**Folding GPS camera quadcopter for beginners**

**Who and why**
- First-time flyers who want holiday pictures from the air and carry the aircraft in a day bag.
- They need it to hold its place by satellite and to come home when the link or the battery runs low.

**Targets**
- Take-off mass under 250 g with battery, the limit of the lightest legal class.
- Folded, it fits a pouch of 170 x 135 x 60 mm.
- 18 minutes in hover on one charge.
- Total thrust at least 1.8 times the weight at 250 g, to hold against a breeze.
- The camera turns in flight, on command, from level to straight down.
- The battery is changed by hand, without tools, with no more than 10 N of thumb force.
- It takes a vertical landing at 1 m/s on a hard floor.
- It flies in dry air from 0 to 40 °C.

**Must work with**
- Our 2.4 GHz hand controller, and a phone over 5 GHz wireless LAN.
- USB-C chargers; the battery charges outside the aircraft.

**Volume and cost**
- 50,000 a year.
- Factory cost at most 60 euros with one battery, without the hand controller.

**What we bring**
- We are a plastics moulder with our own toolroom and an assembly hall.
- The toolroom can keep at most two tools with side-moving cores in this set.
- Assembly is by hand. Nobody on the line measures or adjusts anything.

**Design reasoning**

**What the targets come down to**

250 g is 2.45 N, so each rotor lifts 0.61 N in hover and must reach 1.1 N for the thrust target. A landing at 1 m/s brings 0.5 x 0.25 x 1² = 0.125 J, or 31 mJ a foot. If the arm gives 4.2 mm, the foot sees 2 x 31 / 4.2 = 15 N. Mass presses on every choice.

**Large rotors that fold away**

Four fixed rotors, two by two inside 170 x 135 mm, could be 67 mm across at most. Hover power rises as the diameter falls, so against 129 mm rotors they need 1.9 times the power. The shafts alone would take 34 W instead of 18 W, and the flight time is gone.

I take 129 mm rotors. Open, the aircraft spans 306 mm, so the arms must fold. Each pivots at x ±48.5, y ±63 and swings 130° towards mid-body, where its pod clears the flank by 4.7 mm. The rotor axes on one side then lie 33 mm apart. A one-piece propeller reaches 64.5 mm from its axis: laid lengthwise it would strike the next rotor, laid across it would stick out of the pouch. So each blade hinges on its own screw, 5 mm from the rotor axis. With the blades laid along the arms, the aircraft measures about 153 x 120 x 52 mm.

**Motors, blades and cells**

At 8,200 rpm I estimate 0.61 N and 0.0052 N m per rotor. Thrust goes with speed squared, so 12,000 rpm gives 1.3 N, for which I allow 0.012 N m. The bought 1503 outrunner is rated at 0.007 N m lasting and 0.013 N m peak. At 2,400 rpm per volt it needs 5 V for 12,000 rpm, plus the drop in its windings; two cells in series give 7.4 V. One cell would double the current: an estimated 15 A at full speed becomes 30 A, more than the 24 A battery contacts carry.

Two 1.8 Ah pouch cells hold 13.3 Wh. Using 80 % of that at 34 W gives 0.31 h.

The blades are glass-filled nylon, moulded in two hands. A blade of about 1 g, centred 31 mm out, pulls 0.001 x 1257² x 0.031 = 49 N at full speed. That puts about 6 MPa on its hinge boss, and it also pulls the blade straight. The screw has a 3.2 mm shoulder 0.2 mm longer than the boss is high, so it can be tightened fully while the blade stays free. It is cold headed, with a rolled thread.

**Arm and hinge**

The arm is a PC-ABS box 8 mm deep, 17.7 mm wide at the hinge and 14.4 mm at the neck. It is moulded open below, so the leads can be laid in, and a screwed cover closes it. Four wedges lock that cover to the side walls.

The foot stands 53 mm from the pivot, so a landing brings 15 x 53 = 0.8 N m to the hinge. Over some 12 mm of support that is nearly 70 N trying to part the plates above and below the arm. One screw therefore ties frame and belly together through the 5 mm pivot post.

**Holding the arm open**

A wire spring would be one more bought piece. An acetal leaf comes off our own presses and needs no setting. Its hook drops into a notch of the arm's root at each end of the fold. I estimate 0.07 to 0.15 N m to leave the open notch, depending on how far the leaf's seat gives. The motor's peak reaction is 0.013 N m. One leaf, turned over, serves both hands of arm.

**A body with no spare gram**

Belly and frame are PC-ABS; the top cover is ABS. The belly's walls and the deck are 1.2 mm thick, the plates over the hinges 2 mm round a panel sunk by 0.8 mm. The cover goes down to 1.0 mm, or 0.9 mm at the button's root, and the battery's tray and lid to 0.9 mm. The deck has a 29 x 30 mm window. The power button is a tongue cut in the cover, not a separate piece.

**One tilt axis for the camera**

A three-axis gimbal would steady the picture better, but it adds two motors with their drivers and cables. Neither the 60 euros nor the mass allows that. A 2 g servo turns the camera through two identical acetal gears, so one tool makes both. The camera's weight asks little: 5 g at 5 mm is 0.00025 N m, against 0.01 N m lasting from the servo. The rest is for the bushes and the flat cable. Silicone bushes hold the trunnions without play, and their friction takes up the gears' 0.1 mm backlash.

**Boards, heat and leads**

One main board carries the flight processor, the receiver and all four motor drivers, which saves four separate driver boards. It stands on silicone dampers over the battery. The satellite module with its compass sits at the tail under bare plastic, 67 mm from the joints of the battery leads. The video module is in the nose, close to both cameras.

At full speed the drivers lose about 6.4 W and the video module 2 W. Thermal pads pass this to a 0.7 mm aluminium plate, stamped and anodised. Air enters under the brow and leaves through slots under the flanks.

Three motor leads and two lamp leads pass each hinge, round the outside of the eye. Folding winds them on at a radius of 5 mm: 5 x 2.27 rad = 11 mm. The arm holds a loop to feed this.

**Changing the battery**

The pack slides out at the tail. Its latch is a tongue of the tray, 20 mm wide and 1.1 mm thick. Lifting its barbs 0.9 mm takes about 6.6 N at the finger pad, before friction. Tray and lid are flame-retardant PC-ABS, welded by ultrasound. The USB-C port is in the pack's front face.

**Making it at 50,000 a year**

Seventeen different pieces are injection moulded. Only the camera case needs a side core, for the screw hole in its trunnion. Motors, servo, camera modules, cells, connectors and foam parts are bought; the main and lamp boards are etched and reflowed.

**Assembly and service**

Arms, camera, main board and battery are built first as groups. Into the belly go the flow camera, then camera and servo meshed at their moulded marks, then the bracket. Arms and detent leaves drop in from above and the frame closes them. Heat plate, boards and plugs follow from above, and the cover is screwed on from below. The blades go on next, matched by moulded pips, and the battery last. A broken blade costs one screw. An arm means taking off the cover, pulling the plugs and lifting the frame.

**Check against the brief**

- Under 250 g: to be tested. The rating is 245 g, from my sum of the pieces, and heavy mouldings could use up the rest.
- Pouch: met, about 153 x 120 x 52 mm against 170 x 135 x 60 mm, with the blades laid along the arms.
- 18 minutes: to be tested; 0.31 h calculated.
- Thrust: to be tested; 4 x 1.3 / 2.45 = 2.1 calculated, but only in bursts. The motors' lasting torque holds 0.007 / 0.0052 = 1.3 times the weight. That leaves 2.45 x √(1.3² - 1) = 2.0 N sideways. A steady breeze of 10 m/s takes about 0.6 x 0.02 x 10² = 1.2 N of it, if I allow 0.02 m² of drag area with the rotors. How long the motors stand 1.8 times the weight must still be measured.
- Camera from level to straight down: to be tested. The 90° of travel is there, but the bushes' friction against the servo is not yet known.
- Battery by hand under 10 N: to be tested; 6.6 N plus friction to unlatch. The push in, against the buffer's 5 N, six contacts and the barbs, has still to be worked out. The lid's stop over the latch leaves hardly any lift to spare, and welding lowers it by up to 0.3 mm, so it must be shortened by that much.
- Landing at 1 m/s: to be tested. If the hinges give three times as much as the arms, the feet travel about 8 mm and the belly, 8.6 mm up, may touch. The hinges' give must be calculated before release; if it is that large, the feet must be longer.
- 0 to 40 °C: to be tested, above all the drivers in a long climb at 40 °C. First the heat plate's temperature must be found: it sheds up to 8.4 W, at full speed, from 55 cm² and rests on plastic ribs.
- Controller, phone and USB-C: the 2.4 GHz receiver, 5 GHz module and port are there; the links are to be tested.
- Holding its place and coming home: to be tested. The satellite module, compass and flow camera are there; the flight program that does it isn't shown, and must be written first.
- 50,000 a year: not shown yet. At 38 mouldings an aircraft it takes 1.9 million a year; press time and hand assembly time must be reckoned against what we have.
- At most two tools with side cores: met, one.
- No measuring or adjusting: met in the build, by stops, marks and keyed plugs; the sensors are still calibrated after it. The flight processor does that by itself: a worker turns the aircraft on to each of its six sides in a plastic nest, which leaves the compass undisturbed, until the lamps show that the values are stored. So nobody reads or sets a value. This routine must be ready before the line starts; the mouldings don't wait for it.
- 60 euros: not costed. The single tilt axis, the shared gear, the shared detent leaf and the single driver board serve it.

The arms are the weak spot. I estimate that the pods bob at 40 to 95 Hz, below the 137 Hz of hover, so every start passes through it. Their sway, near 165 Hz, is passed in a climb. Both need a flight test.

design.py (build123d, millimetres) builds the pieces and their assembly, and ends with product, the parts list, where each made piece names the folder of its shop programs. Its other words: bodies: what moves as one, the first standing still; joins: how the copies of a body hold; joints: a tree, each at 0 in the pose drawn; after: joints that move first; holds_by: the pair that keeps a setting, or hand, or load; stops: copies that meet at the end of a range; couples: gears, screws, belts and cables; followers: pushed along until they touch; cables: drawn only; order: each copy with the way it comes from, and how far; show: about six seconds of the product at work; comes_out: pulls right out; bends: pressed aside as the other moves; limbs: a latch, tab or flap that bends as part of its piece; yearly: how many are made in a year; spec: the ratings, loads, sizes and flows of such a product; drives: what moves each axis; tools: tool points with their payload; balances: it walks, flies, swims or balances. Part 1 of 3:

FILE: design.py
"""Folding GPS camera quadcopter of the class under 250 g. The nose points to -y; the origin lies on the floor amid the rotors."""

import functools
import math
from itertools import accumulate

from build123d import *


# ---- Moulding and screws
WALL = 1.2
RIB = 1.0
DRAFT = 1.0
RIB_DRAFT = 0.6
SKIN_DRAFT = 3.0  # on textured faces
SCREW_D, SHORT, LONG = 1.7, 5, 7  # thread-forming screws
PILOT_D, CLEAR_D, WELL_D, BOSS_D = 1.35, 1.9, 3.6, 3.7
TIP_ROOM = 0.6  # under a screw's tip
LEAD_IN, PRESS = 0.3, 0.04

# ---- Axes
PIVOT_X, PIVOT_Y = 48.5, 63
ARM_ANGLE, ARM_LENGTH, FOLD = 32, 47, 130
CORNERS = [(1, 1), (-1, 1), (-1, -1), (1, -1)]
CORNER_NAMES = ["rear left", "rear right", "front right", "front left"]
ROTOR_POSE = [(76, 25, 121), (146, -66, 112), (100.5, -11.5, 126), (80, 20, -115)]  # the bell's angle, and each blade's angle from radial
TILT_Y, TILT_Z, TILT = -59, 21.5, 90  # camera axis

# ---- Body outline: half width and y, from the corner of the brow round to the tail
OUTLINE = [(20.7, -71), (22.2, -65), (23.8, -58), (25, -50), (25.8, -40), (26.3, -20), (26.3, 5), (26.1, 28), (25.3, 42), (24.3, 51), (23, 57), (21.2, 62), (18, 66), (13, 68.4), (6.5, 69.5), (0, 69.8)]
NOSE_Y, BROW_R = -74, 73
BELLY_Z, SEAM_Z, RIM_Z = 8.6, 33, 35  # underside, top of the belly, top of the frame
REVEAL = 0.15  # the frame and belly stand back from the cover

# ---- Top cover
BAND_Z, BAND_SLOPE, BROW_SLOPE = 37.5, 35, 6  # foot of the bevel band, and its lean from upright
CROWN = [(-78, 40.8), (-60, 45.6), (-42, 48.2), (-22, 48.9), (0, 49), (22, 49), (42, 48.6), (56, 47.4), (66, 44.9), (74, 41.6)]  # y and height of the centre line
CROWN_R = 70
RECESS_YS, RECESS_LENGTH, RECESS_SKEW = (-8.5, 3.5), 9.6, 1.3
RECESS_IN, RECESS_OUT = (21.4, 41.6), (25.4, 38.2)  # x and z of the floor's two edges
BUTTON_Y, BUTTON_R, BUTTON_SLOT = -32.5, 4.7, 0.8
TONGUE_W, TONGUE_ROOT_Y = 4.5, -23
BUTTON_RING_R, BUTTON_RIDGE, BUTTON_RIDGE_H = 2.7, 0.7, 0.3
COVER_WALL = 1.0
TONGUE_T, THIN_PANEL, PLUNGER_D, PLUNGER_PLAY = 0.9, 12, 2.2, 0.35
FLANK_SCREW, NOSE_SCREW, TAIL_SCREW = (22.5, -14), (15, -68.9), (14.5, 54)
FLANK_SEAT_Z, NOSE_SEAT_Z, TAIL_SEAT_Z = SEAM_Z - WALL, RIM_Z - WALL, 34.6

# ---- Stubs, along (u) and across (v) an arm from its pivot; the arm folds toward -v
STUB_R = 9
STUB_EDGES = [(1.6, 28), (4.7, 40)]  # flare and length of the outer and the inner edge
STUB_CHAMFER = 0.9
STUB_FLOOR_Z = 26
PANEL_R, PANEL_DEPTH, PANEL_CORNER_R = 3.8, 0.8, 2.2
PANEL_ROOT = [(-23.3, 5.6), (-30.2, -7.9)]
DIMPLE_U, DIMPLE_D, DIMPLE_DEPTH = -23, 1.8, 0.4
PIVOT_BORE_D, PIVOT_SEAT_Z = 4, 33.2
POST_D, POST_TOP_Z, SPIGOT_D = 5, 32, 6.2
STUB_SEAT_Z, STUB_PILOT = 27.2, 0.6  # screw under the dimple
STOP_WALL_U = (9, 26)  # where the folded arm lies against its wall
STOP_POST = (-1.2, 6.3)  # inner corner of the post that stops the open arm
SHIM_D, SHIM_T = 9, 0.5
PIVOT_PAD_D, PIVOT_PAD_H = 14.6, 1.1  # stiffens the floor under the post and the stop

# ---- Detent
DETENT_ANGLE, DETENT_PRELOAD = 108, 0.3
HOOK_FACES, HOOK_H, HOOK_R, HOOK_LEAD_IN = (123, 66), 1.4, 0.4, 0.5
DETENT_T, DETENT_TIP_T, DETENT_H, DETENT_BACK = 2.7, 1, 3.8, 6.2
PEG_U, PEG_D, PEG_SEAT, PEG_PLAY, DETENT_TAIL, FULCRUM_U = -18.5, 3.2, 1.1, 0.1, 2.8, -12.5
DETENT_PEG = (PEG_U, DETENT_BACK - DETENT_T + PEG_SEAT - PEG_D / 2)
NOTCH_R, NOTCH_RAMP, NOTCH_MOUTH = 4.3, 19, 3  # the floor's radius, and the turn that each flank takes up

# ---- Arm
ARM_HALF, ARM_TAPER = 8.85, 2.6  # half width at the pivot, and the edges' angle
ARM_Z, ARM_DECK_Z, ARM_TOP_Z = STUB_FLOOR_Z + SHIM_T, 32.8, 34.5
ARM_CEILING_Z, ARM_CHAMFER = 33.2, 0.9
ROOT_R, SHOULDER_U, HEEL_U, CAM_Z = 5.7, 1, 5, ARM_DECK_Z - DETENT_H
EYE_D, EYE_PLAY, WEB_ANGLE = 7.4, 0.2, -48  # a web ties the eye to the inner wall
RAMP_ANGLE, RAMP_FOOT, RAMP_WIDTH = 45, 8.4, 2.6  # a hollow blend from the deck under the stub up to the top
SLOT_U, SLOT_PITCH, SLOT_COUNT, SLOT_INSET, SLOT_SIZE = 18.7, 5.5, 3, 2.9, (2.8, 1)
ARM_SCREW_US, ARM_SEAT_Z, ARM_COVER_U = (7.8, 29.5), 27.6, 4.7
KEY_US, KEY_SIZE, KEY_TAPER = (10.5, 27), (1.4, 1.1), 10  # wedges that tie the cover to the walls
PIP_D, PIP_H, PIP_PITCH, ARM_PIP_U, BLADE_PIP_ROW = 1.2, 0.3, 2.4, 31.5, 2  # one pip marks an arm or a blade of hand A, two mark hand B
POD_R, POD_WELL_R, POD_TOP_Z = 11, 9.6, 40
LEAD_HOLE_R, LEAD_HOLE = 6.8, (3, 6.6)  # it passes the motor's plug
POD_RIB_R, POD_RIB_Z, MOTOR_KEY_US, MOTOR_KEY_H = 7.2, 29.5, (3.7, 5.2), 0.6
ARM_CLAMP, STUB_CLAMP, CLAMP_SIZE = (34, 3.2, 30.5), (-27, -7, 28.2), (2.4, 4.4, 2.6)  # the leads' place in each clamp, and its length, width and bore

# ---- Lamp and foot
LENS_Z, LENS_WALL, LENS_FLOOR, LENS_GAP = 23.5, 1.1, 1.6, 0.15
LENS_SCREW_V, LENS_SEAT_Z, LENS_NOTCH_W, LENS_NOTCH_Z = 7.2, 26, 14.2, 28
LAMP_T, LAMP_R, LAMP_U, LAMP_PAD = 0.8, 9.5, (-6.5, 3.2), (-4.6, 1.2)
LAMP_Z = LENS_SEAT_Z + WALL
FOOT_OFFSET, FOOT_TOP_D, FOOT_TIP_D, FOOT_SINK = 6.2, 7.6, 5.9, 0.5

# ---- Motor 1503, from its mounting face
BELL_R, MOTOR_H, BELL_T = 9.1, 11.6, 1.5
WINDOW_RADII, WINDOW_SPOKES, WINDOW_CORNER = (3.1, 7.2), (4.6, 2), 0.6
MOTOR_BASE_R, MOTOR_BASE_T, MOTOR_SPOKE_W, MOTOR_TUBE_R = 7, 2.8, 3.6, 3.1
MOTOR_PCD, MOTOR_SCREW_D, MOTOR_SCREW_L = 9, 1.6, 4
STATOR_R, STATOR_Z, STATOR_H, TEETH, POLES = 7.5, 3.8, 3, 9, 12
RING_Z, RING_T, MAGNET_T, COIL_END = 3, 0.5, 0.9, 0.7
SHAFT_D, BEARING_D, BEARING_W, BEARING_ZS = 2, 5, 2.5, (0.6, 5.9)  # bearing MR52
BELL_ROOM = 0.3  # between the bell's bosses and the bearing tube

# ---- Blades
BLADE_PIVOT, BLADE_BOSS_D, BLADE_BOSS_H, BLADE_BORE_D = 5, 5.8, 3.4, 3.4
BLADE_ROWS = [  # u, leading and trailing edge across, their heights over the bell, thickness
    (1.6, 2.2, -2.2, 1.6, 1.6, 2.4), (3.4, 3.3, -3.3, 2.2, 1.2, 2.2), (6, 4.7, -4.4, 3.2, 0.9, 1.8), (10, 5.8, -5.9, 4.3, 0.7, 1.5), (15, 6.1, -7.1, 4.8, 0.3, 1.4),
    (21, 6.1, -7.9, 4.8, 0.2, 1.3), (28, 5.9, -8.1, 4.6, 0.5, 1.2), (35, 5.4, -7.9, 4.3, 0.9, 1.2), (42, 4.7, -7.1, 4, 1.3, 1.1), (49, 3.8, -5.6, 3.7, 1.8, 1.1),
    (55, 3, -3.7, 3.4, 2.2, 1), (60, 2.1, -1.9, 3.1, 2.5, 1)]
BLADE_LENGTH, BLADE_TIP_R = 59.5, 3.2
AEROFOIL = [(0, 0, 0), (0.016, 0.42, 0), (0.065, 0.8, 0.35), (0.17, 0.97, 0.8), (0.35, 1, 1), (0.67, 1, 0.75), (1, 1, 0.25)]  # share of the way to the tail, of the least wall, and of what the section has over it
CAMBER = 0.05
BLADE_EDGE, BLADE_WALL, BLADE_TAIL = 0.25, 0.95, 1.7  # the land at the round nose and the trailing edge; the section keeps a wall that fills up to its tail's taper
BLADE_SWING = (-129.7, 128)  # from radial, until blade A meets its fellow
HEAD_D, HEAD_H, CROSS = 4.3, 0.9, (2.2, 0.5, 0.9)  # the recess's span, width and depth
SHOULDER_D, SHOULDER_L, SCREW_CHAMFER = 3.2, 3.6, 0.25  # the shoulder seats on 4.6 mm2 of the bell, at 120 MPa with the blade's pull
BLADE_THREAD_D, BLADE_PITCH, BLADE_THREAD_L, THREAD_RELIEF = 2, 0.4, 3, 0.6  # M2
BELL_HOLE_Z = MOTOR_H - BLADE_THREAD_L - 0.5

# ---- Belly
KEEL = [(18.6, -71), (18.8, -65), (18.9, -58), (18.9, -50), (18.9, -40), (18.9, -20), (18.9, 5), (18.9, 28), (18.9, 42), (18.9, 51), (18.8, 57), (18.2, 62), (15.6, 65.3), (11.3, 67.1), (5.7, 68), (0, 68.2)]
LEDGE_Z, KEEL_Z, BILGE_Z = 24, 19.5, BELLY_Z + 1.5
CHIN = [(-66, SEAM_Z + 2), (-65.2, 18), (-63.4, BELLY_Z - 1)]
TAIL_Y, TAIL_LEAN = 60, 3
BAY_HALF, BAY_Y = 10, -49.7
BULKHEAD_Y = -25.2
CRADLE_XS, CRADLE_Z = (-5.8, 8.1), 24
VENT_Y, VENT_PITCH, VENT_COUNT, VENT_SIZE = 0, 5, 9, (9, 1.8)
OUTLET, OUTLET_SIZE, OUTLET_COUNT = (22.1, 12), (3.6, 1.8), 7  # in the flanks' undersides
ACCESS_D = 4.6
THUMB_Y, THUMB_R = 63.2, 7  # a scallop in the floor's end, under the battery's latch
PINCH, PINCH_R, PINCH_Z = (23.5, 61.5), 7, 19  # a scallop in each flank, where a finger gets in front of the battery's cap
SILL_RAMP = (2, 0.6)
FLOW_Y, FLOW_SIZE, FLOW_H, FLOW_BARREL_D = -37, 8.4, 3.6, 6.4

# ---- Camera and its tilt drive
CAMERA_SIZE, CAMERA_R, CAMERA_FRONT, CAMERA_BACK = (19, 15), 3.5, 10, 3
BEZEL_D, BEZEL_H, BARREL_D = 11, 1.3, 7.8
CAMERA_SCREW_X, CAMERA_BOARD_Z, CAMERA_BOARD_T = 6.4, -1.8, 0.8
TRUNNION_D, FLATS, FLATS_PLAY = 4, 3, 0.04
BUSH_D, BUSH_X, BUSH_L, SADDLE = 5.5, 9.9, 1.7, 0.5  # as squeezed; stretched on the trunnions, the bushes turn without play, and their friction holds the gears' backlash
MODULE, GEAR_TEETH, SECTOR, BACKLASH = 0.6, 30, (-9, 1), 0.1  # the sector's first and last tooth
GEAR_X, GEAR_W, HUB_D, HUB_L = 11.9, 2.5, 6.6, 4
SERVO_Y = TILT_Y + MODULE * GEAR_TEETH
SERVO_L, SERVO_W, SERVO_XS, SERVO_EARS, SERVO_EAR_X = 16, 8.2, (-7.5, 8.7, 11.5), 21.6, 6.2
BRACKET_Z, BRACKET_HALF, BRACKET_YS = 30.3, 11.4, (-65.6, -30.5)
BRACKET_SCREWS = [(-14.4, -54.5), (13, -33)]
FLEX_Y, FLEX_GRIP_Y, FLEX_RISE_Y = -52, -47.5, -43.5  # the camera's flat cable passes the bracket, is gripped under the deck, and comes up through it
FLEX_SLOT, FLEX_T = (7, 2.4), 0.2

# ---- Frame deck and boards
DECK_Z, LIP_Z, POST_Z = SEAM_Z + WALL, 36.2, 37.5
DECK_WINDOW, DECK_WINDOW_R = (29, 30), 3  # it lightens the deck between the spreader's ribs
GUIDE_Z, GUIDE_PLAY, GUIDE_FLARE = 29.8, 0.2, 0.8
BOARD_SIZE, BOARD_T, BOARD_R, BOARD_SCREW, BOARD_HOLE_D = (38, 80), 1, 3, (15, 36), 3.4
DAMPER_D, DAMPER_H, BOARD_STOP_GAP = 4.6, 3, 0.25
SLEEVE_D, SLEEVE_FLANGE = 2.6, (4.4, 0.3)
BOARD_Z = POST_Z + (DAMPER_H - BOARD_T) / 2
DRIVER = (8.6, 21.3)
MOTOR_SOCKET_X, MOTOR_SOCKET_SIZE, MOTOR_PITCH = 16, (8, 5, 1.8), 1.7  # Hirose DF65, plugged from above
BAROMETER, BAROMETER_FOAM, BAROMETER_ROOM = (13.5, -8.5), (6.4, 7.6, 3), (4.2, 5.4, 1.2)
BATTERY_PAD, POWER_HOLE, POWER_HOLE_D = (2.3, -13.4), (2.3, -26.6), 2.6
RADIO_PAD = (16, 2)
WIRE_SLOT, WIRE_SLOT_SIZE = (21.3, 25.3), (3.4, 14)
NOSE_SLOT, NOSE_SLOT_SIZE = (-13, -43.6), (7, 4.6)
INTAKE, INTAKE_SIZE = (6, -68.6), (10, 4)  # under the brow
MODULE_T = 0.8
GPS_Y, GPS_SIZE, GPS_SCREW, PATCH = 54, 20, (12.5, 46.5), (18, 4)
SPREADER_Z, SPREADER_T, SPREADER_HALF, SPREADER_YS = 36.3, 0.7, 18, (-65.5, 26)  # 55 cm2 of aluminium in the air, for the video module and the drivers
SPREADER_ROOM, SPREADER_R, SPREADER_SLOT = 0.7, 1, [size + 2 * RIB + 0.8 for size in FLEX_SLOT]
SOLDER_SLOT = (10.6, 6)  # in the spreader, under the battery leads' joints
DRIVER_PAD, DRIVER_PAD_W, VIDEO_PAD_T = (10, 19.7), 6.5, 0.5
VIDEO_Y, VIDEO_SIZE, VIDEO_SCREW_X, VIDEO_CAN = -56, (27, 19), 11, (16, 13, 2)
VIDEO_Z = SPREADER_Z + SPREADER_T + VIDEO_PAD_T + VIDEO_CAN[2]
FLEX_SOCKETS, FLEX_SOCKET_DEPTH, FLEX_SOCKET_H = [(0, 9), (-10.3, 5)], 3.5, 1.2  # x and width: front camera, flow camera
ANTENNA_SIZE, ANTENNA = (4, 22, 0.3), (21.3, 3)
SOCKET_DEPTH, SOCKET_H, PLUG_OUT = 4.3, 2.9, 1.8  # JST SH, 1.0 pitch
LAMP_SOCKET_Y, FRONT_SOCKET_X, SOCKET_SETBACK = 29.8, 9, 1.2
SWITCH_W, SWITCH_BODY_H, SWITCH_H, SWITCH_TRAVEL = 6, 3.5, 5, 0.25

# ---- Battery
PACK_HALF, PACK_Y, PACK_Z, PACK_TOP_Z, PACK_WALL, LID_T = 16.8, -23.5, BELLY_Z + WALL + 0.2, 31.6, 0.9, 0.9
PACK_NOSE = (1.5, 2.5)  # the lead-in, across and along
WELD_RIDGE, WELD_RIDGE_H = 0.55, 0.3  # the energy director; the lid is drawn standing on it, before it melts
LID_Z = PACK_TOP_Z + WELD_RIDGE_H
CELL_SIZE, CELL_Y = (30, 60, 9), 14.9  # pouch cell 903060; over the two cells 0.4 is left for their tapes and 2.3 for swelling
PACK_BOARD_Y, PACK_BOARD_T, CELL_PAD_HALF, CELL_PAD_T, TAB_T = -17.7, 1, 13.8, 1.6, 0.2
CELL_TABS = [(x, PACK_Z + PACK_WALL + (k + 0.5) * CELL_SIZE[2]) for k in (0, 1) for x in (-9, 9)]  # x and z
CONTACT_W, CONTACT_Z, CONTACT_H, CONTACT_PITCH, CONTACT_WAYS, CONTACT_BLADE = 14.4, 27, 4.4, 2.2, 6, (0.5, 4, 2.5)
CONTACT_GAP, CONTACT_FLOAT, CONTACT_FLANGE = 0.4, 0.3, 1.3  # the battery seats on its cap and guides, not on the contact block
CONTACT_BACK_Y = POWER_HOLE[1] - 1.6
USB_Z, USB_SIZE = 24.4, (9, 3.2)  # USB-C receptacle
BUFFER_HALF, BUFFER_ZS = 12, (12.5, 21.5)  # foam that presses the battery against its barbs with about 5 N, and starts it out
LATCH_W, LATCH_T, LATCH_YS, LATCH_SLOT, LATCH_LIFT = 20, 1.1, (46.5, 64), 1, 6.5
BARB_X, BARB_YS, BARB_W, BARB_H, BARB_PLAY = 8.5, (55.2, 57.8), 3, 1.1, 0.2
LATCH_RIB_YS, LATCH_RIB_HALF, GRIP_RIBS = (59, 61.1, 63.2), 4.5, [(19, 62), (18.2, 64.3)]
LATCH_STOP_Y, LATCH_STOP_D = 62, 2.6


# ---- Helpers
def lean(height, angle=DRAFT):
    return abs(height) * math.tan(math.radians(angle))


def polar(r, angle):
    return r * math.cos(math.radians(angle)), r * math.sin(math.radians(angle))


def turned(point, angle):
    return tuple(Vector(*point).rotate(Axis.Z, angle))[:len(point)]


def pair(point):
    return [(side * point[0], point[1]) for side in (1, -1)]


def four(point):
    return [(sx * point[0], sy * point[1]) for sx, sy in CORNERS]


def polygon(*points):
    with BuildSketch() as plan:
        Polygon(*points, align=None)
    return plan.sketch


def oblong(x0, x1, y0, y1, radius=0):
    with BuildSketch() as plan, Locations(((x0 + x1) / 2, (y0 + y1) / 2)):
        if radius:
            RectangleRounded(abs(x1 - x0), abs(y1 - y0), radius)
        else:
            Rectangle(abs(x1 - x0), abs(y1 - y0))
    return plan.sketch


def prism(plan, z_root, z_tip, draft=0.0):
    """A plan extruded from z_root to z_tip, narrowing by the draft."""
    solid = Solid.extrude(plan.face().moved(Pos(0, 0, z_root)), (0, 0, z_tip - z_root))
    sides = [face for face in solid.faces() if abs(face.normal_at().Z) < 0.5]
    return solid.draft(sides, Plane((0, 0, z_root), z_dir=(0, 0, z_tip - z_root)), draft) if draft else solid


def pin(d, z_root, z_tip, draft=0.0):
    """A boss or a core pin: d at its tip, thicker toward its root."""
    plane, height = Plane((0, 0, z_root), x_dir=(1, 0, 0), z_dir=(0, 0, z_tip - z_root)), abs(z_tip - z_root)
    return Solid.make_cone(d / 2 + lean(height, draft), d / 2, height, plane) if draft else Solid.make_cylinder(d / 2, height, plane)


def pilot(z_mouth, z_tip):
    """The cored hole of a thread-forming screw: its size holds at half depth."""
    return pin(PILOT_D - lean(z_tip - z_mouth, RIB_DRAFT), z_mouth, z_tip, RIB_DRAFT)


def rib(start, end, z_root, z_tip, thickness=RIB):
    """A drafted rib of that thickness at its tip."""
    a, b = Vector(*start), Vector(*end)
    across = (b - a).normalized().rotate(Axis.Z, 90) * (thickness / 2 + lean(z_tip - z_root, RIB_DRAFT))
    return prism(polygon(a - across, b - across, b + across, a + across), z_root, z_tip, RIB_DRAFT)


def across_x(profile, x0, x1):
    """A side profile of (y, z) points, extruded along x."""
    return Solid.extrude(Face(Wire.make_polygon([(x0, y, z) for y, z in profile])), (x1 - x0, 0, 0))


def at_stubs(shape):
    """A shape drawn along one stub, at all four corners."""
    first = shape.moved(Pos(PIVOT_X, PIVOT_Y) * Rot(0, 0, ARM_ANGLE))
    second = first.mirror(Plane.YZ)
    return [first, second, first.rotate(Axis.Z, 180), second.rotate(Axis.Z, 180)]


def stub_point(corner, u, v, z):
    (sx, sy), (x, y) = CORNERS[corner], turned((u, v), ARM_ANGLE)
    return sx * (PIVOT_X + x), sy * (PIVOT_Y + y), z


def arm_half(u):
    return ARM_HALF - lean(u, ARM_TAPER)


def body_plan(z, inset=0.0, brow=None, rows=tuple(OUTLINE)):
    """The body's outline at height z, drawn in by inset, and by brow at the nose."""
    brow = inset if brow is None else brow
    loop = [Vector(x, y, z) for x, y in rows] + [Vector(-x, y, z) for x, y in rows[-2::-1]]
    marks = [0, *accumulate((b - a).length for a, b in zip(loop, loop[1:]))]
    curve = Edge.make_spline(loop, parameters=marks)
    points = [p + curve.tangent_at(p).rotate(Axis.Z, 90) * inset for p in loop[1:-1]]
    x = rows[0][0] - inset
    corner = Vector(x, NOSE_Y + brow + x * x / (2 * BROW_R), z)
    other = Vector(-x, corner.Y, z)
    side = Edge.make_spline([corner, *points, other], parameters=marks)
    return Face(Wire([side, Edge.make_three_point_arc(other, (0, NOSE_Y + brow, z), corner)]))


# ---- Top cover
@functools.cache
def under_crown(drop=0.0, half=30):
    """All that lies under the cover's crowned top, or under a skin that much lower."""
    sections, sag = [], CROWN_R - math.sqrt(CROWN_R ** 2 - half ** 2)
    for y, z in CROWN:
        left, right = (-half, y, z - drop - sag), (half, y, z - drop - sag)
        foot = Wire.make_polygon([right, (half, y, LEDGE_Z), (-half, y, LEDGE_Z), left], close=False)
        sections.append(Wire([Edge.make_three_point_arc(left, (0, y, z - drop), right), *foot.edges()]))
    return Solid.make_loft(sections)


def recess(y, wall):
    """One wedge recess in the bevel band, grown by wall."""
    (x0, z0), (x1, z1) = RECESS_IN, RECESS_OUT
    slope, x0, x1, y0, y1 = (z0 - z1) / (x1 - x0), x0 - wall, x1 + 2, y - wall, y + RECESS_LENGTH + wall
    skew = RECESS_SKEW * (x1 - x0) / (RECESS_OUT[0] - RECESS_IN[0])
    shift = RECESS_SKEW * 2 / (RECESS_OUT[0] - RECESS_IN[0])
    floor = lambda x: z1 + slope * (RECESS_OUT[0] - x) - wall * math.hypot(1, slope)
    corners = [(x1, y0 - shift), (x1, y1 - shift), (x0, y1 - shift + skew), (x0, y0 - shift + skew)]
    with BuildPart() as wedge:
        add(prism(polygon(*corners), BAND_Z + 6, RIM_Z - 3, 2).fuse(prism(polygon(*corners), BAND_Z + 6, BAND_Z + 12)))
        split(bisect_by=Plane((x0, 0, floor(x0)), z_dir=(slope, 0, 1)))
    return wedge.part


@functools.cache
def cover_skin(wall=0.0):
    """The cover's outer body, or the room that lies a wall inside it."""
    top, knee = CROWN[4][1] + 1, BAND_Z - wall * math.tan(math.radians(BAND_SLOPE / 2))
    foot, rise = RIM_Z - bool(wall), top - knee
    upright = wall + lean(BAND_Z - RIM_Z, SKIN_DRAFT)
    with BuildPart() as skin:
        loft([body_plan(foot, wall), body_plan(knee, upright), body_plan(top, upright + lean(rise, BAND_SLOPE), upright + lean(rise, BROW_SLOPE))], ruled=True)
        add(under_crown(wall), mode=Mode.INTERSECT)
        wedges = [recess(y, wall) for y in RECESS_YS]
        add(wedges + [wedge.mirror(Plane.YZ) for wedge in wedges], mode=Mode.SUBTRACT)
    return skin.part


def keyhole(grow):
    with BuildSketch() as plan:
        with Locations((0, BUTTON_Y)):
            Circle(BUTTON_R + grow)
        add(oblong(-TONGUE_W / 2 - grow, TONGUE_W / 2 + grow, BUTTON_Y, TONGUE_ROOT_Y + (0 if grow else 1)))
        fillet([v for v in plan.vertices() if BUTTON_Y + 1 < v.Y < TONGUE_ROOT_Y - 1], 2.5 - grow)
    return plan.sketch


COVER_SCREWS = [(FLANK_SCREW, FLANK_SEAT_Z, LONG, RIM_Z), (NOSE_SCREW, NOSE_SEAT_Z, SHORT, RIM_Z), (TAIL_SCREW, TAIL_SEAT_Z, SHORT, TAIL_SEAT_Z + WALL)]  # place, seat, length, foot of the boss
SWITCH_Z = BOARD_Z + BOARD_T
BUTTON_SWING = round(math.degrees((PLUNGER_PLAY + SWITCH_TRAVEL) / (TONGUE_ROOT_Y - BUTTON_Y + PLUNGER_D / 2)), 1)


def make_top_cover():
    top = CROWN[4][1] + 1
    with BuildPart() as room:
        add(cover_skin(COVER_WALL))
        for place, _, _, foot in COVER_SCREWS:  # screw bosses
            with Locations(*pair(place)):
                add(pin(BOSS_D, top, foot, RIB_DRAFT), mode=Mode.SUBTRACT)
        for x, y in pair(FLANK_SCREW):
            add(rib((x, y), (1.2 * x, y), top, RIM_Z + 0.3, 2), mode=Mode.SUBTRACT)
        for x, y in pair(NOSE_SCREW):
            add(rib((x, y), (x, NOSE_Y), top, RIM_Z + 0.3, 2), mode=Mode.SUBTRACT)
        half = THIN_PANEL / 2  # the wall is thinned round the tongue's root so that it bends
        add(prism(oblong(-half, half, TONGUE_ROOT_Y - half, TONGUE_ROOT_Y + half, 2), SWITCH_Z, top) & under_crown(TONGUE_T))
        with Locations((0, BUTTON_Y)):  # the plunger over the switch
            add(pin(PLUNGER_D, top, SWITCH_Z + SWITCH_H + PLUNGER_PLAY, DRAFT), mode=Mode.SUBTRACT)
    with BuildPart() as ridges:  # a finger finds the button by these
        with BuildSketch(Plane((0, BUTTON_Y, top))):
            Circle(BUTTON_RING_R + BUTTON_RIDGE / 2)
            Circle(BUTTON_RING_R - BUTTON_RIDGE / 2, mode=Mode.SUBTRACT)
            with Locations((0, BUTTON_RING_R)):
                Rectangle(4 * BUTTON_RIDGE, BUTTON_RING_R, mode=Mode.SUBTRACT)
            with Locations((0, BUTTON_RING_R / 2 + BUTTON_RIDGE / 2)):
                SlotOverall(BUTTON_RING_R + BUTTON_RIDGE, BUTTON_RIDGE, rotation=90)
            Circle(BUTTON_RIDGE)
        extrude(amount=-4)
        add(under_crown(-BUTTON_RIDGE_H), mode=Mode.INTERSECT)
    with BuildPart() as cover:
        add([cover_skin(), ridges.part])
        add(room.part, mode=Mode.SUBTRACT)
        for place, seat, length, foot in COVER_SCREWS:
            with Locations(*pair(place)):
                add(pilot(foot - 1, seat + length + TIP_ROOM), mode=Mode.SUBTRACT)
        with BuildSketch(Plane.XY.offset(top)):  # the slot that frees the button's tongue
            add(keyhole(BUTTON_SLOT))
            add(keyhole(0), mode=Mode.SUBTRACT)
        extrude(amount=-5, mode=Mode.SUBTRACT)
    return cover.part


# ---- Frame
def stub_plan(inset=0.0):
    (outer, outer_length), (inner, inner_length) = STUB_EDGES
    r = STUB_R - inset
    a, b = Vector(*polar(r, 90 - outer)), Vector(*polar(r, inner - 90))
    with BuildSketch() as plan:
        with BuildLine():
            ThreePointArc(b, (r, 0), a)
            Polyline(a, a + Vector(*polar(outer_length, 180 - outer)), b + Vector(*polar(inner_length, 180 + inner)), b)
        make_face()
    return plan.sketch


def stub_top():
    """The upper plate of one stub, with its sunken panel and what hangs under it."""
    floor = RIM_Z - PANEL_DEPTH
    with BuildPart() as stub:
        extrude(stub_plan().moved(Pos(0, 0, SEAM_Z)), RIM_Z - SEAM_Z, dir=(0, 0, 1))
        chamfer(stub.edges().group_by(Axis.Z)[-1], STUB_CHAMFER)
        with BuildSketch(Plane.XY.offset(floor)) as panel:
            touch = [polar(PANEL_R, math.degrees(math.atan2(v, u)) - math.copysign(math.degrees(math.acos(PANEL_R / math.hypot(u, v))), v)) for u, v in PANEL_ROOT]
            with BuildLine():
                ThreePointArc(touch[1], (PANEL_R, 0), touch[0])
                Polyline(touch[0], *PANEL_ROOT, touch[1])
            make_face()
            fillet(panel.vertices().sort_by(Axis.X)[:2], PANEL_CORNER_R)
        extrude(amount=PANEL_DEPTH, dir=(0, 0, 1), mode=Mode.SUBTRACT)
        fillet([e for e in stub.edges() if abs(e.center().Z - floor) < 0.01 and e.bounding_box().size.Z < 0.01], PANEL_DEPTH / 2)
        ball = (DIMPLE_D ** 2 / 4 + DIMPLE_DEPTH ** 2) / (2 * DIMPLE_DEPTH)
        with Locations((DIMPLE_U, 0, floor - DIMPLE_DEPTH + ball)):
            Sphere(ball, mode=Mode.SUBTRACT)
        add(pin(SPIGOT_D, SEAM_Z, POST_TOP_Z))
        add(pin(PIVOT_BORE_D, RIM_Z, PIVOT_SEAT_Z), mode=Mode.SUBTRACT)
        add(pin(CLEAR_D, RIM_Z, POST_TOP_Z), mode=Mode.SUBTRACT)
        with Locations((DIMPLE_U, 0)):  # boss for the belly's screw
            add(pin(BOSS_D, SEAM_Z, STUB_SEAT_Z + WALL, RIB_DRAFT))
        chamfer(stub.edges().group_by(Axis.Z)[0], LEAD_IN)
        with Locations((DIMPLE_U, 0)):
            add(pilot(STUB_SEAT_Z, STUB_SEAT_Z + SHORT + TIP_ROOM), mode=Mode.SUBTRACT)
    return stub.part


VIDEO_SCREWS = pair((VIDEO_SCREW_X, VIDEO_Y))
DECK_POSTS = [(place, POST_Z) for place in four(BOARD_SCREW) + pair(GPS_SCREW)] + [(place, VIDEO_Z) for place in VIDEO_SCREWS]


def hatch_corners(play):
    """The opening through which the contact block comes down with the main board."""
    block, blades = CONTACT_W / 2 + CONTACT_FLANGE + play, (CONTACT_WAYS - 1) * CONTACT_PITCH / 2 + CONTACT_BLADE[0] / 2 + play
    half = [(block, CONTACT_BACK_Y - play), (block, PACK_Y - CONTACT_GAP + play), (blades, PACK_Y - CONTACT_GAP + play), (blades, PACK_Y + CONTACT_BLADE[1] + play)]
    return half + [(-x, y) for x, y in half[::-1]]


def contact_hatch(play):
    with BuildSketch() as plan:
        Polygon(*hatch_corners(play), align=None)
        fillet(plan.vertices(), play)
    return plan.sketch


def make_frame():
    with BuildPart() as frame:
        extrude(body_plan(SEAM_Z, REVEAL), RIM_Z - SEAM_Z, dir=(0, 0, 1))
        add(at_stubs(stub_top()))
        lip = COVER_WALL + 2 * REVEAL  # the lip inside the cover, sloped to lead it on
        loft([body_plan(RIM_Z, lip), body_plan(LIP_Z, lip + LEAD_IN)], ruled=True)
        extrude(body_plan(DECK_Z, lip + RIB), LIP_Z, dir=(0, 0, 1), mode=Mode.SUBTRACT)
        with Locations(*pair(FLANK_SCREW), *pair(NOSE_SCREW)):  # seats for the cover's bosses
            add(pin(BOSS_D + 1, DECK_Z, RIM_Z))
            add(pin(BOSS_D + 3.5, LIP_Z, RIM_Z), mode=Mode.SUBTRACT)
        with Locations(*pair(TAIL_SCREW)):
            add(pin(WELL_D + 2 * RIB, DECK_Z, TAIL_SEAT_Z + WALL))
        for place, seat, _, _ in COVER_SCREWS:
            with Locations(*pair(place)):
                add(pin(CLEAR_D, SEAM_Z, LIP_Z), mode=Mode.SUBTRACT)
                if seat > SEAM_Z:
                    add(pin(WELL_D, SEAM_Z, seat), mode=Mode.SUBTRACT)
        for place, top in DECK_POSTS:  # posts for the boards
            with Locations(place):
                add(pin(BOSS_D + 0.3, DECK_Z, top, DRAFT))
                add(pilot(top, SEAM_Z), mode=Mode.SUBTRACT)
        for x, y in four(DRIVER_PAD) + pair((VIDEO_CAN[0] / 3, VIDEO_Y)):  # ribs bear the heat spreader under each pad
            add(rib((x, y - DRIVER_PAD_W / 2), (x, y + DRIVER_PAD_W / 2), DECK_Z, SPREADER_Z))
        with Locations((0, FLEX_RISE_Y)):  # a collar keeps the camera's flat cable off the heat spreader's edge
            (x, y), top = (size / 2 for size in FLEX_SLOT), SPREADER_Z + SPREADER_T + LEAD_IN
            add(prism(oblong(-x - RIB, x + RIB, -y - RIB, y + RIB, 1 + RIB), DECK_Z, top, RIB_DRAFT))
            add(prism(oblong(-x, x, -y, y, 1), DECK_Z, top, -RIB_DRAFT), mode=Mode.SUBTRACT)
        with Locations((0, BUTTON_Y)):  # catches the board under a hard press on the button
            add(pin(PLUNGER_D, DECK_Z, BOARD_Z - BOARD_STOP_GAP, DRAFT))
        face = [(PACK_HALF + GUIDE_PLAY, PACK_Y + 3), (PACK_HALF + GUIDE_PLAY, TAIL_Y - 7), (PACK_HALF + GUIDE_PLAY + GUIDE_FLARE, TAIL_Y - 2)]
        guide = prism(polygon(*face, *[(x + WALL, y) for x, y in face[::-1]]), SEAM_Z, GUIDE_Z, RIB_DRAFT)
        add([guide, guide.mirror(Plane.YZ)])  # the battery's guides, flared at the mouth
        for side in (1, -1):  # lips inside the belly's flanks
            x = side * (OUTLINE[6][0] - WALL - 2 * REVEAL - 0.1 - RIB / 2)
            add(rib((x, RECESS_YS[0]), (x, RECESS_YS[1] + RECESS_LENGTH), SEAM_Z, SEAM_Z - 1.5))
        with BuildSketch(Plane.XY.offset(SEAM_Z)):  # ways for the leads and the cooling air
            for places, size in ((four(WIRE_SLOT), WIRE_SLOT_SIZE), ([NOSE_SLOT], NOSE_SLOT_SIZE), ([(0, FLEX_RISE_Y)], FLEX_SLOT), (pair(INTAKE), INTAKE_SIZE)):
                with Locations(*places):
                    RectangleRounded(*size, 1)
            add(contact_hatch(CONTACT_FLOAT + 0.1))
            RectangleRounded(*DECK_WINDOW, DECK_WINDOW_R)
        extrude(amount=WALL, mode=Mode.SUBTRACT)
    return frame.part


def spreader_corners():
    """A plate notched for the main board's front posts, and on one side for the leads from the nose."""
    half, (front, back), post = SPREADER_HALF, SPREADER_YS, BOSS_D / 2 + SPREADER_ROOM
    x, y = BOARD_SCREW[0] - post, -BOARD_SCREW[1]
    slot_x, slot_front, slot_back = NOSE_SLOT[0] + NOSE_SLOT_SIZE[0] / 2 + SPREADER_ROOM, *(NOSE_SLOT[1] + side * (NOSE_SLOT_SIZE[1] / 2 + SPREADER_ROOM) for side in (-1, 1))
    return [(half, front), (half, y - post), (x, y - post), (x, y + post), (half, y + post), (half, back), (-half, back), (-half, y + post), (-x, y + post),
            (-x, slot_back), (slot_x, slot_back), (slot_x, slot_front), (-half, slot_front), (-half, front)]


SPREADER_HOLES = [*[(place, BOSS_D + 0.8) for place in VIDEO_SCREWS], ((0, BUTTON_Y), PLUNGER_D + 0.8)]
SPREADER_SLOTS = [(FLEX_RISE_Y, SPREADER_SLOT), (BATTERY_PAD[1], SOLDER_SLOT)]


def make_heat_spreader():
    """The video module's posts locate it, and the thermal pads press it on the deck's ribs."""
    with BuildPart() as spreader:
        with BuildSketch():
            Polygon(*spreader_corners(), align=None)
            fillet(vertices(), SPREADER_R)
            add(contact_hatch(SPREADER_ROOM), mode=Mode.SUBTRACT)
            for y, size in SPREADER_SLOTS:
                with Locations((0, y)):
                    SlotOverall(*size, mode=Mode.SUBTRACT)
            for place, d in SPREADER_HOLES:
                with Locations(place):
                    Circle(d / 2, mode=Mode.SUBTRACT)
        extrude(amount=SPREADER_T)
    return spreader.part


# ---- Belly
def hull(levels, wall):
    """The belly's body through levels of (height, outline, inset, how a wall raises and draws in that level)."""
    with BuildPart() as body:
        loft([body_plan(z + up * wall, inset + inward * wall, rows=tuple(rows)) for z, rows, inset, up, inward in levels], ruled=True)
    return body.part


FLANK_LEVELS = [(KEEL_Z, KEEL, 0, 0.55, 1), (LEDGE_Z, OUTLINE, 0.6, 0.55, 1)]


def tail_cut(shift=0.0, half=23.5):
    """All that lies behind the belly's end, where the battery's cap begins."""
    low, high = BELLY_Z - 2, SEAM_Z + 3
    y = lambda z: TAIL_Y + shift + (SEAM_Z - z) * math.tan(math.radians(TAIL_LEAN))
    return across_x([(y(low), low), (TAIL_Y + 20, low), (TAIL_Y + 20, high), (y(high), high)], -half, half)


def camera_bay(wall):
    plan = oblong(-BAY_HALF - wall, BAY_HALF + wall, NOSE_Y - 5, BAY_Y + wall, 1 + wall)
    return prism(plan, BRACKET_Z, BELLY_Z - 1, -DRAFT).fuse(prism(plan, BRACKET_Z, SEAM_Z + 3))


@functools.cache
def belly_skin(wall=0.0):
    """The belly without its stubs, or the room that lies a wall inside it."""
    levels = [(BELLY_Z, KEEL, 1.8, 1, 0.45), (BILGE_Z, KEEL, 0.5, 0.45, 1), *FLANK_LEVELS, (SEAM_Z, OUTLINE, REVEAL, 1, 1)]
    with BuildPart() as skin:
        add(hull(levels, wall))
        chin = [(y + wall, z) for y, z in CHIN]
        add(across_x([*chin, (NOSE_Y - 5, chin[-1][1]), (NOSE_Y - 5, chin[0][1])], -30, 30), mode=Mode.SUBTRACT)
        add(camera_bay(wall), mode=Mode.SUBTRACT)
        add(tail_cut(2 * wall), mode=Mode.SUBTRACT)
    return skin.part


def stop_wall_line(back=0.0):
    """The folded arm's edge, or a line that far behind it."""
    return [turned((u, -arm_half(u) - back), -FOLD) for u in STOP_WALL_U]


def stop_wall():
    return rib(*stop_wall_line(WALL / 2 + lean(SEAM_Z + 1 - STUB_FLOOR_Z, RIB_DRAFT)), STUB_FLOOR_Z, SEAM_Z + 1, WALL)


def fold_pocket():
    """The open side of a stub, through which the arm swings."""
    near, far = stop_wall_line(WALL / 2)
    reach = STUB_R + 3
    plan = polygon((SHOULDER_U, 0), near, far, (reach, far[1]), (reach, reach), (SHOULDER_U, reach))
    with BuildPart() as pocket:
        add(prism(plan, STUB_FLOOR_Z, SEAM_Z + 1, -RIB_DRAFT))
        add(stop_wall(), mode=Mode.SUBTRACT)
    return pocket.part


def stub_channel(wall):
    return prism(stub_plan(wall - lean(1, SKIN_DRAFT)), SEAM_Z + 1, STUB_FLOOR_Z - WALL + wall, SKIN_DRAFT)


def detent_seat():
    """The leaf lies on the steps of two ribs, over the leads: one is its fulcrum, the other keeps its tail on a peg, which is tied to the screw well."""
    top = ARM_DECK_Z - HOOK_LEAD_IN
    with BuildPart() as seat:
        for u, start, play in ((FULCRUM_U, DETENT_BACK - DETENT_T / 2, 0), (PEG_U, DETENT_PEG[1], PEG_PLAY)):
            add(rib((u, start), (u, STUB_R + 1), STUB_FLOOR_Z, top))
            add(prism(oblong(u - WALL, u + WALL, 0, DETENT_BACK + play), CAM_Z, ARM_DECK_Z, -RIB_DRAFT), mode=Mode.SUBTRACT)
        add(rib(DETENT_PEG, (DIMPLE_U, 0), STUB_FLOOR_Z, STUB_SEAT_Z + WALL))
        with Locations(DETENT_PEG):
            add([pin(PEG_D, STUB_FLOOR_Z, CAM_Z, RIB_DRAFT), pin(PEG_D, CAM_Z, ARM_DECK_Z - LEAD_IN), pin(PEG_D - 2 * LEAD_IN, ARM_DECK_Z - LEAD_IN, ARM_DECK_Z, 45)])
            add(pin(RIB, ARM_DECK_Z, STUB_FLOOR_Z, RIB_DRAFT), mode=Mode.SUBTRACT)
    return seat.part


def stub_room():
    """The wire channel of one stub, round its pivot post, its stop post, the detent's seat and the screw well."""
    with BuildPart() as room:
        add(stub_channel(WALL))
        add(prism(oblong(STOP_POST[0], SHOULDER_U + 2, STOP_POST[1], STUB_R + 1), STUB_FLOOR_Z, CAM_Z - 0.2, RIB_DRAFT), mode=Mode.SUBTRACT)
        add(fold_pocket())
        add(stop_wall(), mode=Mode.SUBTRACT)
        add([pin(POST_D, STUB_FLOOR_Z, ARM_Z), pin(POST_D - 2 * lean(POST_TOP_Z - ARM_Z, RIB_DRAFT), ARM_Z, POST_TOP_Z, RIB_DRAFT)], mode=Mode.SUBTRACT)
        add(pilot(POST_TOP_Z, PIVOT_SEAT_Z - LONG - TIP_ROOM))
        add(detent_seat(), mode=Mode.SUBTRACT)
        with Locations((DIMPLE_U, 0)):
            add(pin(WELL_D + 2 * WALL, STUB_FLOOR_Z, STUB_SEAT_Z + WALL + STUB_PILOT, DRAFT), mode=Mode.SUBTRACT)
            add(pin(BOSS_D + 0.4, STUB_SEAT_Z + WALL + STUB_PILOT, STUB_SEAT_Z + WALL))
    return room.part


def trunnion_slot():
    r = BUSH_D / 2
    top = r + lean(SEAM_Z + 1 - TILT_Z, SKIN_DRAFT)
    with BuildPart() as slot:
        with BuildSketch(Plane.YZ.shift_origin((0, TILT_Y, TILT_Z))):
            with BuildLine():
                ThreePointArc((-r, 0), (0, -r), (r, 0))
                Polyline((r, 0), (top, SEAM_Z + 1 - TILT_Z), (-top, SEAM_Z + 1 - TILT_Z), (-r, 0))
            make_face()
        extrude(amount=BAY_HALF + WALL + 0.8, both=True)
    return slot.part


def bracket_pocket():
    return prism(oblong(-BRACKET_HALF - 0.2, BRACKET_HALF + 0.2, NOSE_Y, BAY_Y + 2 * WALL), BRACKET_Z, SEAM_Z + 1, -SKIN_DRAFT)


def belly_wells(grow=0.0):
    """The wells of the screws that go in from below."""
    stub = pin(WELL_D + 2 * grow, STUB_FLOOR_Z - WALL - 1, STUB_SEAT_Z + grow, DRAFT).moved(Pos(DIMPLE_U, 0))
    return at_stubs(stub) + [pin(WELL_D + 2 * grow, KEEL_Z - 1, FLANK_SEAT_Z + grow, RIB_DRAFT).moved(Pos(*place)) for place in pair(FLANK_SCREW)]


def pinch_scallops():
    return [pin(2 * PINCH_R, BELLY_Z - 1, PINCH_Z, SKIN_DRAFT).moved(Pos(*place)) for place in pair(PINCH)]


def sill_ramp():
    """It leads the battery's nose and barbs up on to the floor."""
    (length, drop), floor = SILL_RAMP, BELLY_Z + WALL
    end = TAIL_Y + lean(SEAM_Z - floor, TAIL_LEAN)
    return across_x([(end - 2 * length, floor + drop), (end + length / 4, floor - 1.25 * drop), (end + length / 4, floor + drop)], -PACK_HALF - 1, PACK_HALF + 1)

def make_belly():
    floor = BELLY_Z + WALL
    with BuildPart() as cradle:  # two ribs that the servo lies in; the teeth push it against their rear faces, which set the gears' distance
        for x in CRADLE_XS:
            add(rib((x, BAY_Y + WALL / 2), (x, BULKHEAD_Y), floor - 0.5, CRADLE_Z))
        front = SERVO_Y - SERVO_W / 2 - 0.1
        add(prism(oblong(-BAY_HALF, BAY_HALF, front, front + SERVO_L + 0.1), TILT_Z - SERVO_W / 2, CRADLE_Z + 1, -RIB_DRAFT), mode=Mode.SUBTRACT)
        add(prism(oblong(-BAY_HALF, 0, FLOW_Y - 2.5, FLOW_Y + 2.5), floor + 1, CRADLE_Z, -RIB_DRAFT), mode=Mode.SUBTRACT)  # for the flow camera's lead
    with BuildPart() as bulkhead:  # the end of the battery bay, notched for the contact block
        add(rib((-PACK_HALF - 2, BULKHEAD_Y), (PACK_HALF + 2, BULKHEAD_Y), floor - 0.5, SEAM_Z))
        half = CONTACT_W / 2 + CONTACT_FLOAT
        add(prism(oblong(-half, half, BULKHEAD_Y - 2, BULKHEAD_Y + 2), CONTACT_Z, SEAM_Z + 1, -RIB_DRAFT), mode=Mode.SUBTRACT)
    with BuildPart() as room:
        add(belly_skin(WALL))
        add(at_stubs(stub_room()))
        add([cradle.part, bulkhead.part], mode=Mode.SUBTRACT)
        with Locations(*pair(FLANK_SCREW)):
            add(pin(WELL_D + 2 * WALL, KEEL_Z - 1, SEAM_Z, RIB_DRAFT), mode=Mode.SUBTRACT)
        add(rib(BRACKET_SCREWS[0], (-BAY_HALF - WALL / 2, BRACKET_SCREWS[0][1]), floor - 0.5, BRACKET_Z - 0.3), mode=Mode.SUBTRACT)
        add(rib((-BAY_HALF - WALL / 2, TILT_Y), (-GEAR_X - 1.5 * WALL, TILT_Y), floor - 0.5, TILT_Z), mode=Mode.SUBTRACT)  # it ends the slot, and sets the camera along its axis
        with Locations(*BRACKET_SCREWS):
            add(pin(BOSS_D - 0.2, floor - 0.5, BRACKET_Z, RIB_DRAFT), mode=Mode.SUBTRACT)
            add(pilot(BRACKET_Z, BRACKET_Z + WALL - SHORT - TIP_ROOM))
        for side in (1, -1):  # keys for the flow camera
            y = FLOW_Y + side * (FLOW_SIZE / 2 + 0.15 + RIB / 2)
            add(rib((-3, y), (3, y), floor - 0.5, floor + 1.5), mode=Mode.SUBTRACT)
    with BuildPart() as belly:
        add(belly_skin())
        add(at_stubs(prism(stub_plan(), SEAM_Z, STUB_FLOOR_Z - WALL, SKIN_DRAFT)))
        add(at_stubs(pin(PIVOT_PAD_D, STUB_FLOOR_Z - WALL, STUB_FLOOR_Z - WALL - PIVOT_PAD_H, 45)))
        add(room.part, mode=Mode.SUBTRACT)
        add([trunnion_slot(), bracket_pocket(), sill_ramp(), *pinch_scallops(), *belly_wells()], mode=Mode.SUBTRACT)
        with Locations(*[stub_point(k, DIMPLE_U, 0, 0) for k in range(4)], *pair(FLANK_SCREW)):
            add(pin(CLEAR_D, LEDGE_Z, SEAM_Z), mode=Mode.SUBTRACT)
        with BuildSketch(Plane.XY.offset(BELLY_Z)):
            for side in (1, -1):  # vents
                with Locations((side * 7, VENT_Y + VENT_PITCH * (VENT_COUNT - 1) / 2 - 8)), GridLocations(0, VENT_PITCH, 1, VENT_COUNT):
                    SlotOverall(*VENT_SIZE, rotation=side * 30)
                with Locations((side * 12.5, FLOW_Y - 4)), GridLocations(0, 3.6, 1, 3):
                    SlotOverall(4.6, VENT_SIZE[1])
            with Locations((0, FLOW_Y)):
                Circle(FLOW_BARREL_D / 2 + 0.1)
            with Locations(*pair((TAIL_SCREW[0], TAIL_SCREW[1]))):  # a driver reaches the cover's screws through these
                Circle(ACCESS_D / 2)
            for x in (BARB_X, -BARB_X):  # the latch's windows
                add(oblong(x - BARB_W / 2 - 0.5, x + BARB_W / 2 + 0.5, BARB_YS[0] - 1.5, BARB_YS[1] + BARB_PLAY, 0.3))
            with Locations((0, THUMB_Y)):
                Circle(THUMB_R)
        extrude(amount=WALL + 1.2, mode=Mode.SUBTRACT)
        with BuildSketch(Plane.XY.offset(KEEL_Z)), Locations(*pair(OUTLET)), GridLocations(0, VENT_PITCH, 1, OUTLET_COUNT):  # the boards' cooling air leaves here
            SlotOverall(*OUTLET_SIZE)
        extrude(amount=STUB_FLOOR_Z - KEEL_Z, mode=Mode.SUBTRACT)
    return belly.part


# ---- Arms
def hook_point():
    """The corner of the spring's hook, before the arm presses it back."""
    u, v = polar(NOTCH_R, DETENT_ANGLE)
    return u, v - DETENT_PRELOAD


def make_detent_spring():
    """A tapered leaf with a hook, and a round seat in its tail that bears on a peg; turned over, it fits the other hand."""
    u, v = hook_point()
    front, heel, knee, tail = v + HOOK_H, DETENT_BACK - DETENT_T, FULCRUM_U + RIB / 2, PEG_U - DETENT_TAIL
    steep, end = (u + HOOK_H / math.tan(math.radians(angle)) for angle in HOOK_FACES)
    with BuildPart() as spring:
        with BuildSketch() as leaf:
            Polygon((tail, heel), (knee, heel), (steep - HOOK_H, front), (steep, front), (u, v), (end, front), (end, front + DETENT_TIP_T), (knee, DETENT_BACK), (tail, DETENT_BACK), align=None)
            fillet(leaf.vertices().sort_by_distance((u, v))[0], HOOK_R)
            with Locations((PEG_U, DETENT_PEG[1] - PEG_PLAY / 2)):
                Circle((PEG_D + PEG_PLAY) / 2, mode=Mode.SUBTRACT)
        extrude(amount=DETENT_H / 2, both=True)
        for side in (1, -1):  # the hook's lead-in rides down over the arm's top edge
            z = side * DETENT_H / 2
            add(across_x([(v, z - side * 2.5 * HOOK_LEAD_IN), (v + 2 * HOOK_LEAD_IN, z), (v, z)], steep - 1, end + 1), mode=Mode.SUBTRACT)
    return spring.part


def arm_plan():
    """The arm from above: a root with a stop shoulder and two detent notches, and a tapering beam."""
    start, end = math.degrees(math.acos(SHOULDER_U / ROOT_R)), ARM_LENGTH - 4
    rim = lambda angle: polar(ROOT_R, angle)
    with BuildSketch() as plan:
        with BuildLine():
            Polyline((HEEL_U, -arm_half(HEEL_U)), (end, -arm_half(end)), (end, arm_half(end)), (SHOULDER_U, arm_half(SHOULDER_U)), rim(start))
            for notch in (DETENT_ANGLE, DETENT_ANGLE + FOLD):
                ramp, floor = notch - NOTCH_RAMP, polar(NOTCH_R, notch)
                ThreePointArc(rim(start), rim((start + ramp) / 2), rim(ramp))
                ThreePointArc(rim(ramp), polar((ROOT_R + NOTCH_R) / 2, (ramp + notch) / 2), floor)
                start = notch + NOTCH_MOUTH
                Line(floor, rim(start))
            Line(rim(start), (HEEL_U, -arm_half(HEEL_U)))
        make_face()
    return plan.sketch


def behind_ramp(profile):
    """A profile of (distance from the pivot, height), drawn out along the ramp on the arm's top."""
    return across_x(profile, -30, 30).rotate(Axis.Z, RAMP_ANGLE - 90)


def ramp():
    """What is cut from the arm's top so that it passes under the stub."""
    top, rise = RAMP_FOOT + RAMP_WIDTH, ARM_TOP_Z - ARM_DECK_Z
    with BuildPart() as cut:
        with BuildSketch(Plane.XZ.rotated((0, 0, RAMP_ANGLE))):
            with BuildLine():
                TangentArc((RAMP_FOOT, ARM_DECK_Z), (top, ARM_TOP_Z), tangent=(1, 0))
                Polyline((top, ARM_TOP_Z), (top, ARM_TOP_Z + rise), (-30, ARM_TOP_Z + rise), (-30, ARM_DECK_Z), (RAMP_FOOT, ARM_DECK_Z))
            make_face()
        extrude(amount=30, both=True)
    return cut.part


def key_plans(grow=0.0, deeper=0.0):
    half, depth = KEY_SIZE[0] / 2 + grow, KEY_SIZE[1] + grow + deeper
    return [oblong(u - half, u + half, side * (arm_half(u) - WALL / 2), side * (arm_half(u) - WALL - depth)) for u in KEY_US for side in (1, -1)]


def key_tips(deeper=0.0):
    return [prism(plan, ARM_Z + WALL, ARM_Z, KEY_TAPER) for plan in key_plans(0, deeper)]


@functools.cache
def arm_room():
    """The hollow under the arm, the leads' way round the outside of its eye, and the room for the lamp lens."""
    inner, end, out = lambda u: arm_half(u) - WALL, ARM_LENGTH - 4, STUB_R + 3
    web = lambda along, side: turned((along, side * WALL / 2), WEB_ANGLE)
    corner, knee = SHOULDER_U + WALL, web(inner(HEEL_U + 2.5) / math.sin(math.radians(-WEB_ANGLE)) + WALL / 2, 1)
    plan = polygon((-out, -out), web(1.5 * out, -1), web(0, -1), web(0, 1), knee, (end, -inner(end)), (end, inner(end)), (corner, inner(corner)),
                   (corner, STOP_POST[1]), (SHOULDER_U - 0.3, STOP_POST[1]), (SHOULDER_U - 0.3, out), (-out, out))
    over_root = polygon((-2 * out, -2 * out), web(2.5 * out, 0), web(HEEL_U / math.cos(math.radians(WEB_ANGLE)), 0), (HEEL_U, 2 * out), (-2 * out, 2 * out))
    with BuildPart() as room:
        add(prism(plan, ARM_Z - 0.3, ARM_CEILING_Z, SKIN_DRAFT))
        step = RAMP_FOOT + WALL
        add(behind_ramp([(-30, ARM_DECK_Z - WALL), (step, ARM_DECK_Z - WALL), (step + RAMP_WIDTH, ARM_CEILING_Z + 0.1), (-30, ARM_CEILING_Z + 0.1)]), mode=Mode.SUBTRACT)
        add([prism(over_root, CAM_Z, ARM_TOP_Z), rib((0, 0), (ARM_SCREW_US[0], 0), ARM_DECK_Z, ARM_SEAT_Z + WALL + 0.2, WALL)], mode=Mode.SUBTRACT)
        grow = lean(ARM_CEILING_Z - ARM_Z - WALL, RIB_DRAFT)
        add(key_tips() + [prism(plan, ARM_CEILING_Z, ARM_Z + WALL, RIB_DRAFT) for plan in key_plans(grow)], mode=Mode.SUBTRACT)
        with Locations((ARM_LENGTH, 0)):
            add([pin(2 * (POD_R + LENS_GAP), ARM_Z - 0.3, ARM_CEILING_Z, SKIN_DRAFT), pin(2 * (POD_R + LENS_GAP), ARM_Z - 0.3, LENS_NOTCH_Z + LENS_GAP, 55)])
    return room.part


def pod_ribs():
    """Both side walls run on under the pod to the lens's bosses, and from there round to the foot's: a landing at 1 m/s, 15 N a foot, puts 18 MPa on the neck."""
    start, middle = ARM_LENGTH - POD_R - 1, lambda u: arm_half(u) - WALL / 2 - 0.2
    walls = [rib((start, side * middle(start)), (ARM_LENGTH, side * middle(ARM_LENGTH)), ARM_CEILING_Z, LENS_NOTCH_Z + LENS_GAP, WALL) for side in (1, -1)]
    with BuildPart() as bow:
        with Locations((ARM_LENGTH, 0)):
            add(pin(2 * POD_RIB_R + RIB, ARM_CEILING_Z, POD_RIB_Z, RIB_DRAFT))
            add(pin(2 * POD_RIB_R - RIB - 0.1, POD_RIB_Z, ARM_CEILING_Z, RIB_DRAFT), mode=Mode.SUBTRACT)
        split(bisect_by=Plane.YZ.offset(ARM_LENGTH))
    return [*walls, bow.part]


def motor_keys():
    """Three sloped keys between the spokes of the motor's base centre and clock it."""
    apex = (MOTOR_SPOKE_W / 2 + 0.1) * math.sqrt(2)
    half = [(u, u - apex) for u in MOTOR_KEY_US]
    key = prism(polygon(*[(u, -v) for u, v in half], *half[::-1]), ARM_TOP_Z, ARM_TOP_Z + MOTOR_KEY_H, 20)
    return [key.moved(Pos(ARM_LENGTH, 0) * Rot(0, 0, angle)) for angle in (-90, 0, 90)]


def pips(count, u, z_root, z_top):
    return [pin(PIP_D, z_root, z_top + PIP_H, 5).moved(Pos(u + PIP_PITCH * (k - (count - 1) / 2), 0)) for k in range(count)]


def eye_bore():
    return pin(POST_D + EYE_PLAY - 2 * lean(POST_TOP_Z - ARM_Z, RIB_DRAFT), ARM_Z - 1, POST_TOP_Z - 0.2, RIB_DRAFT)
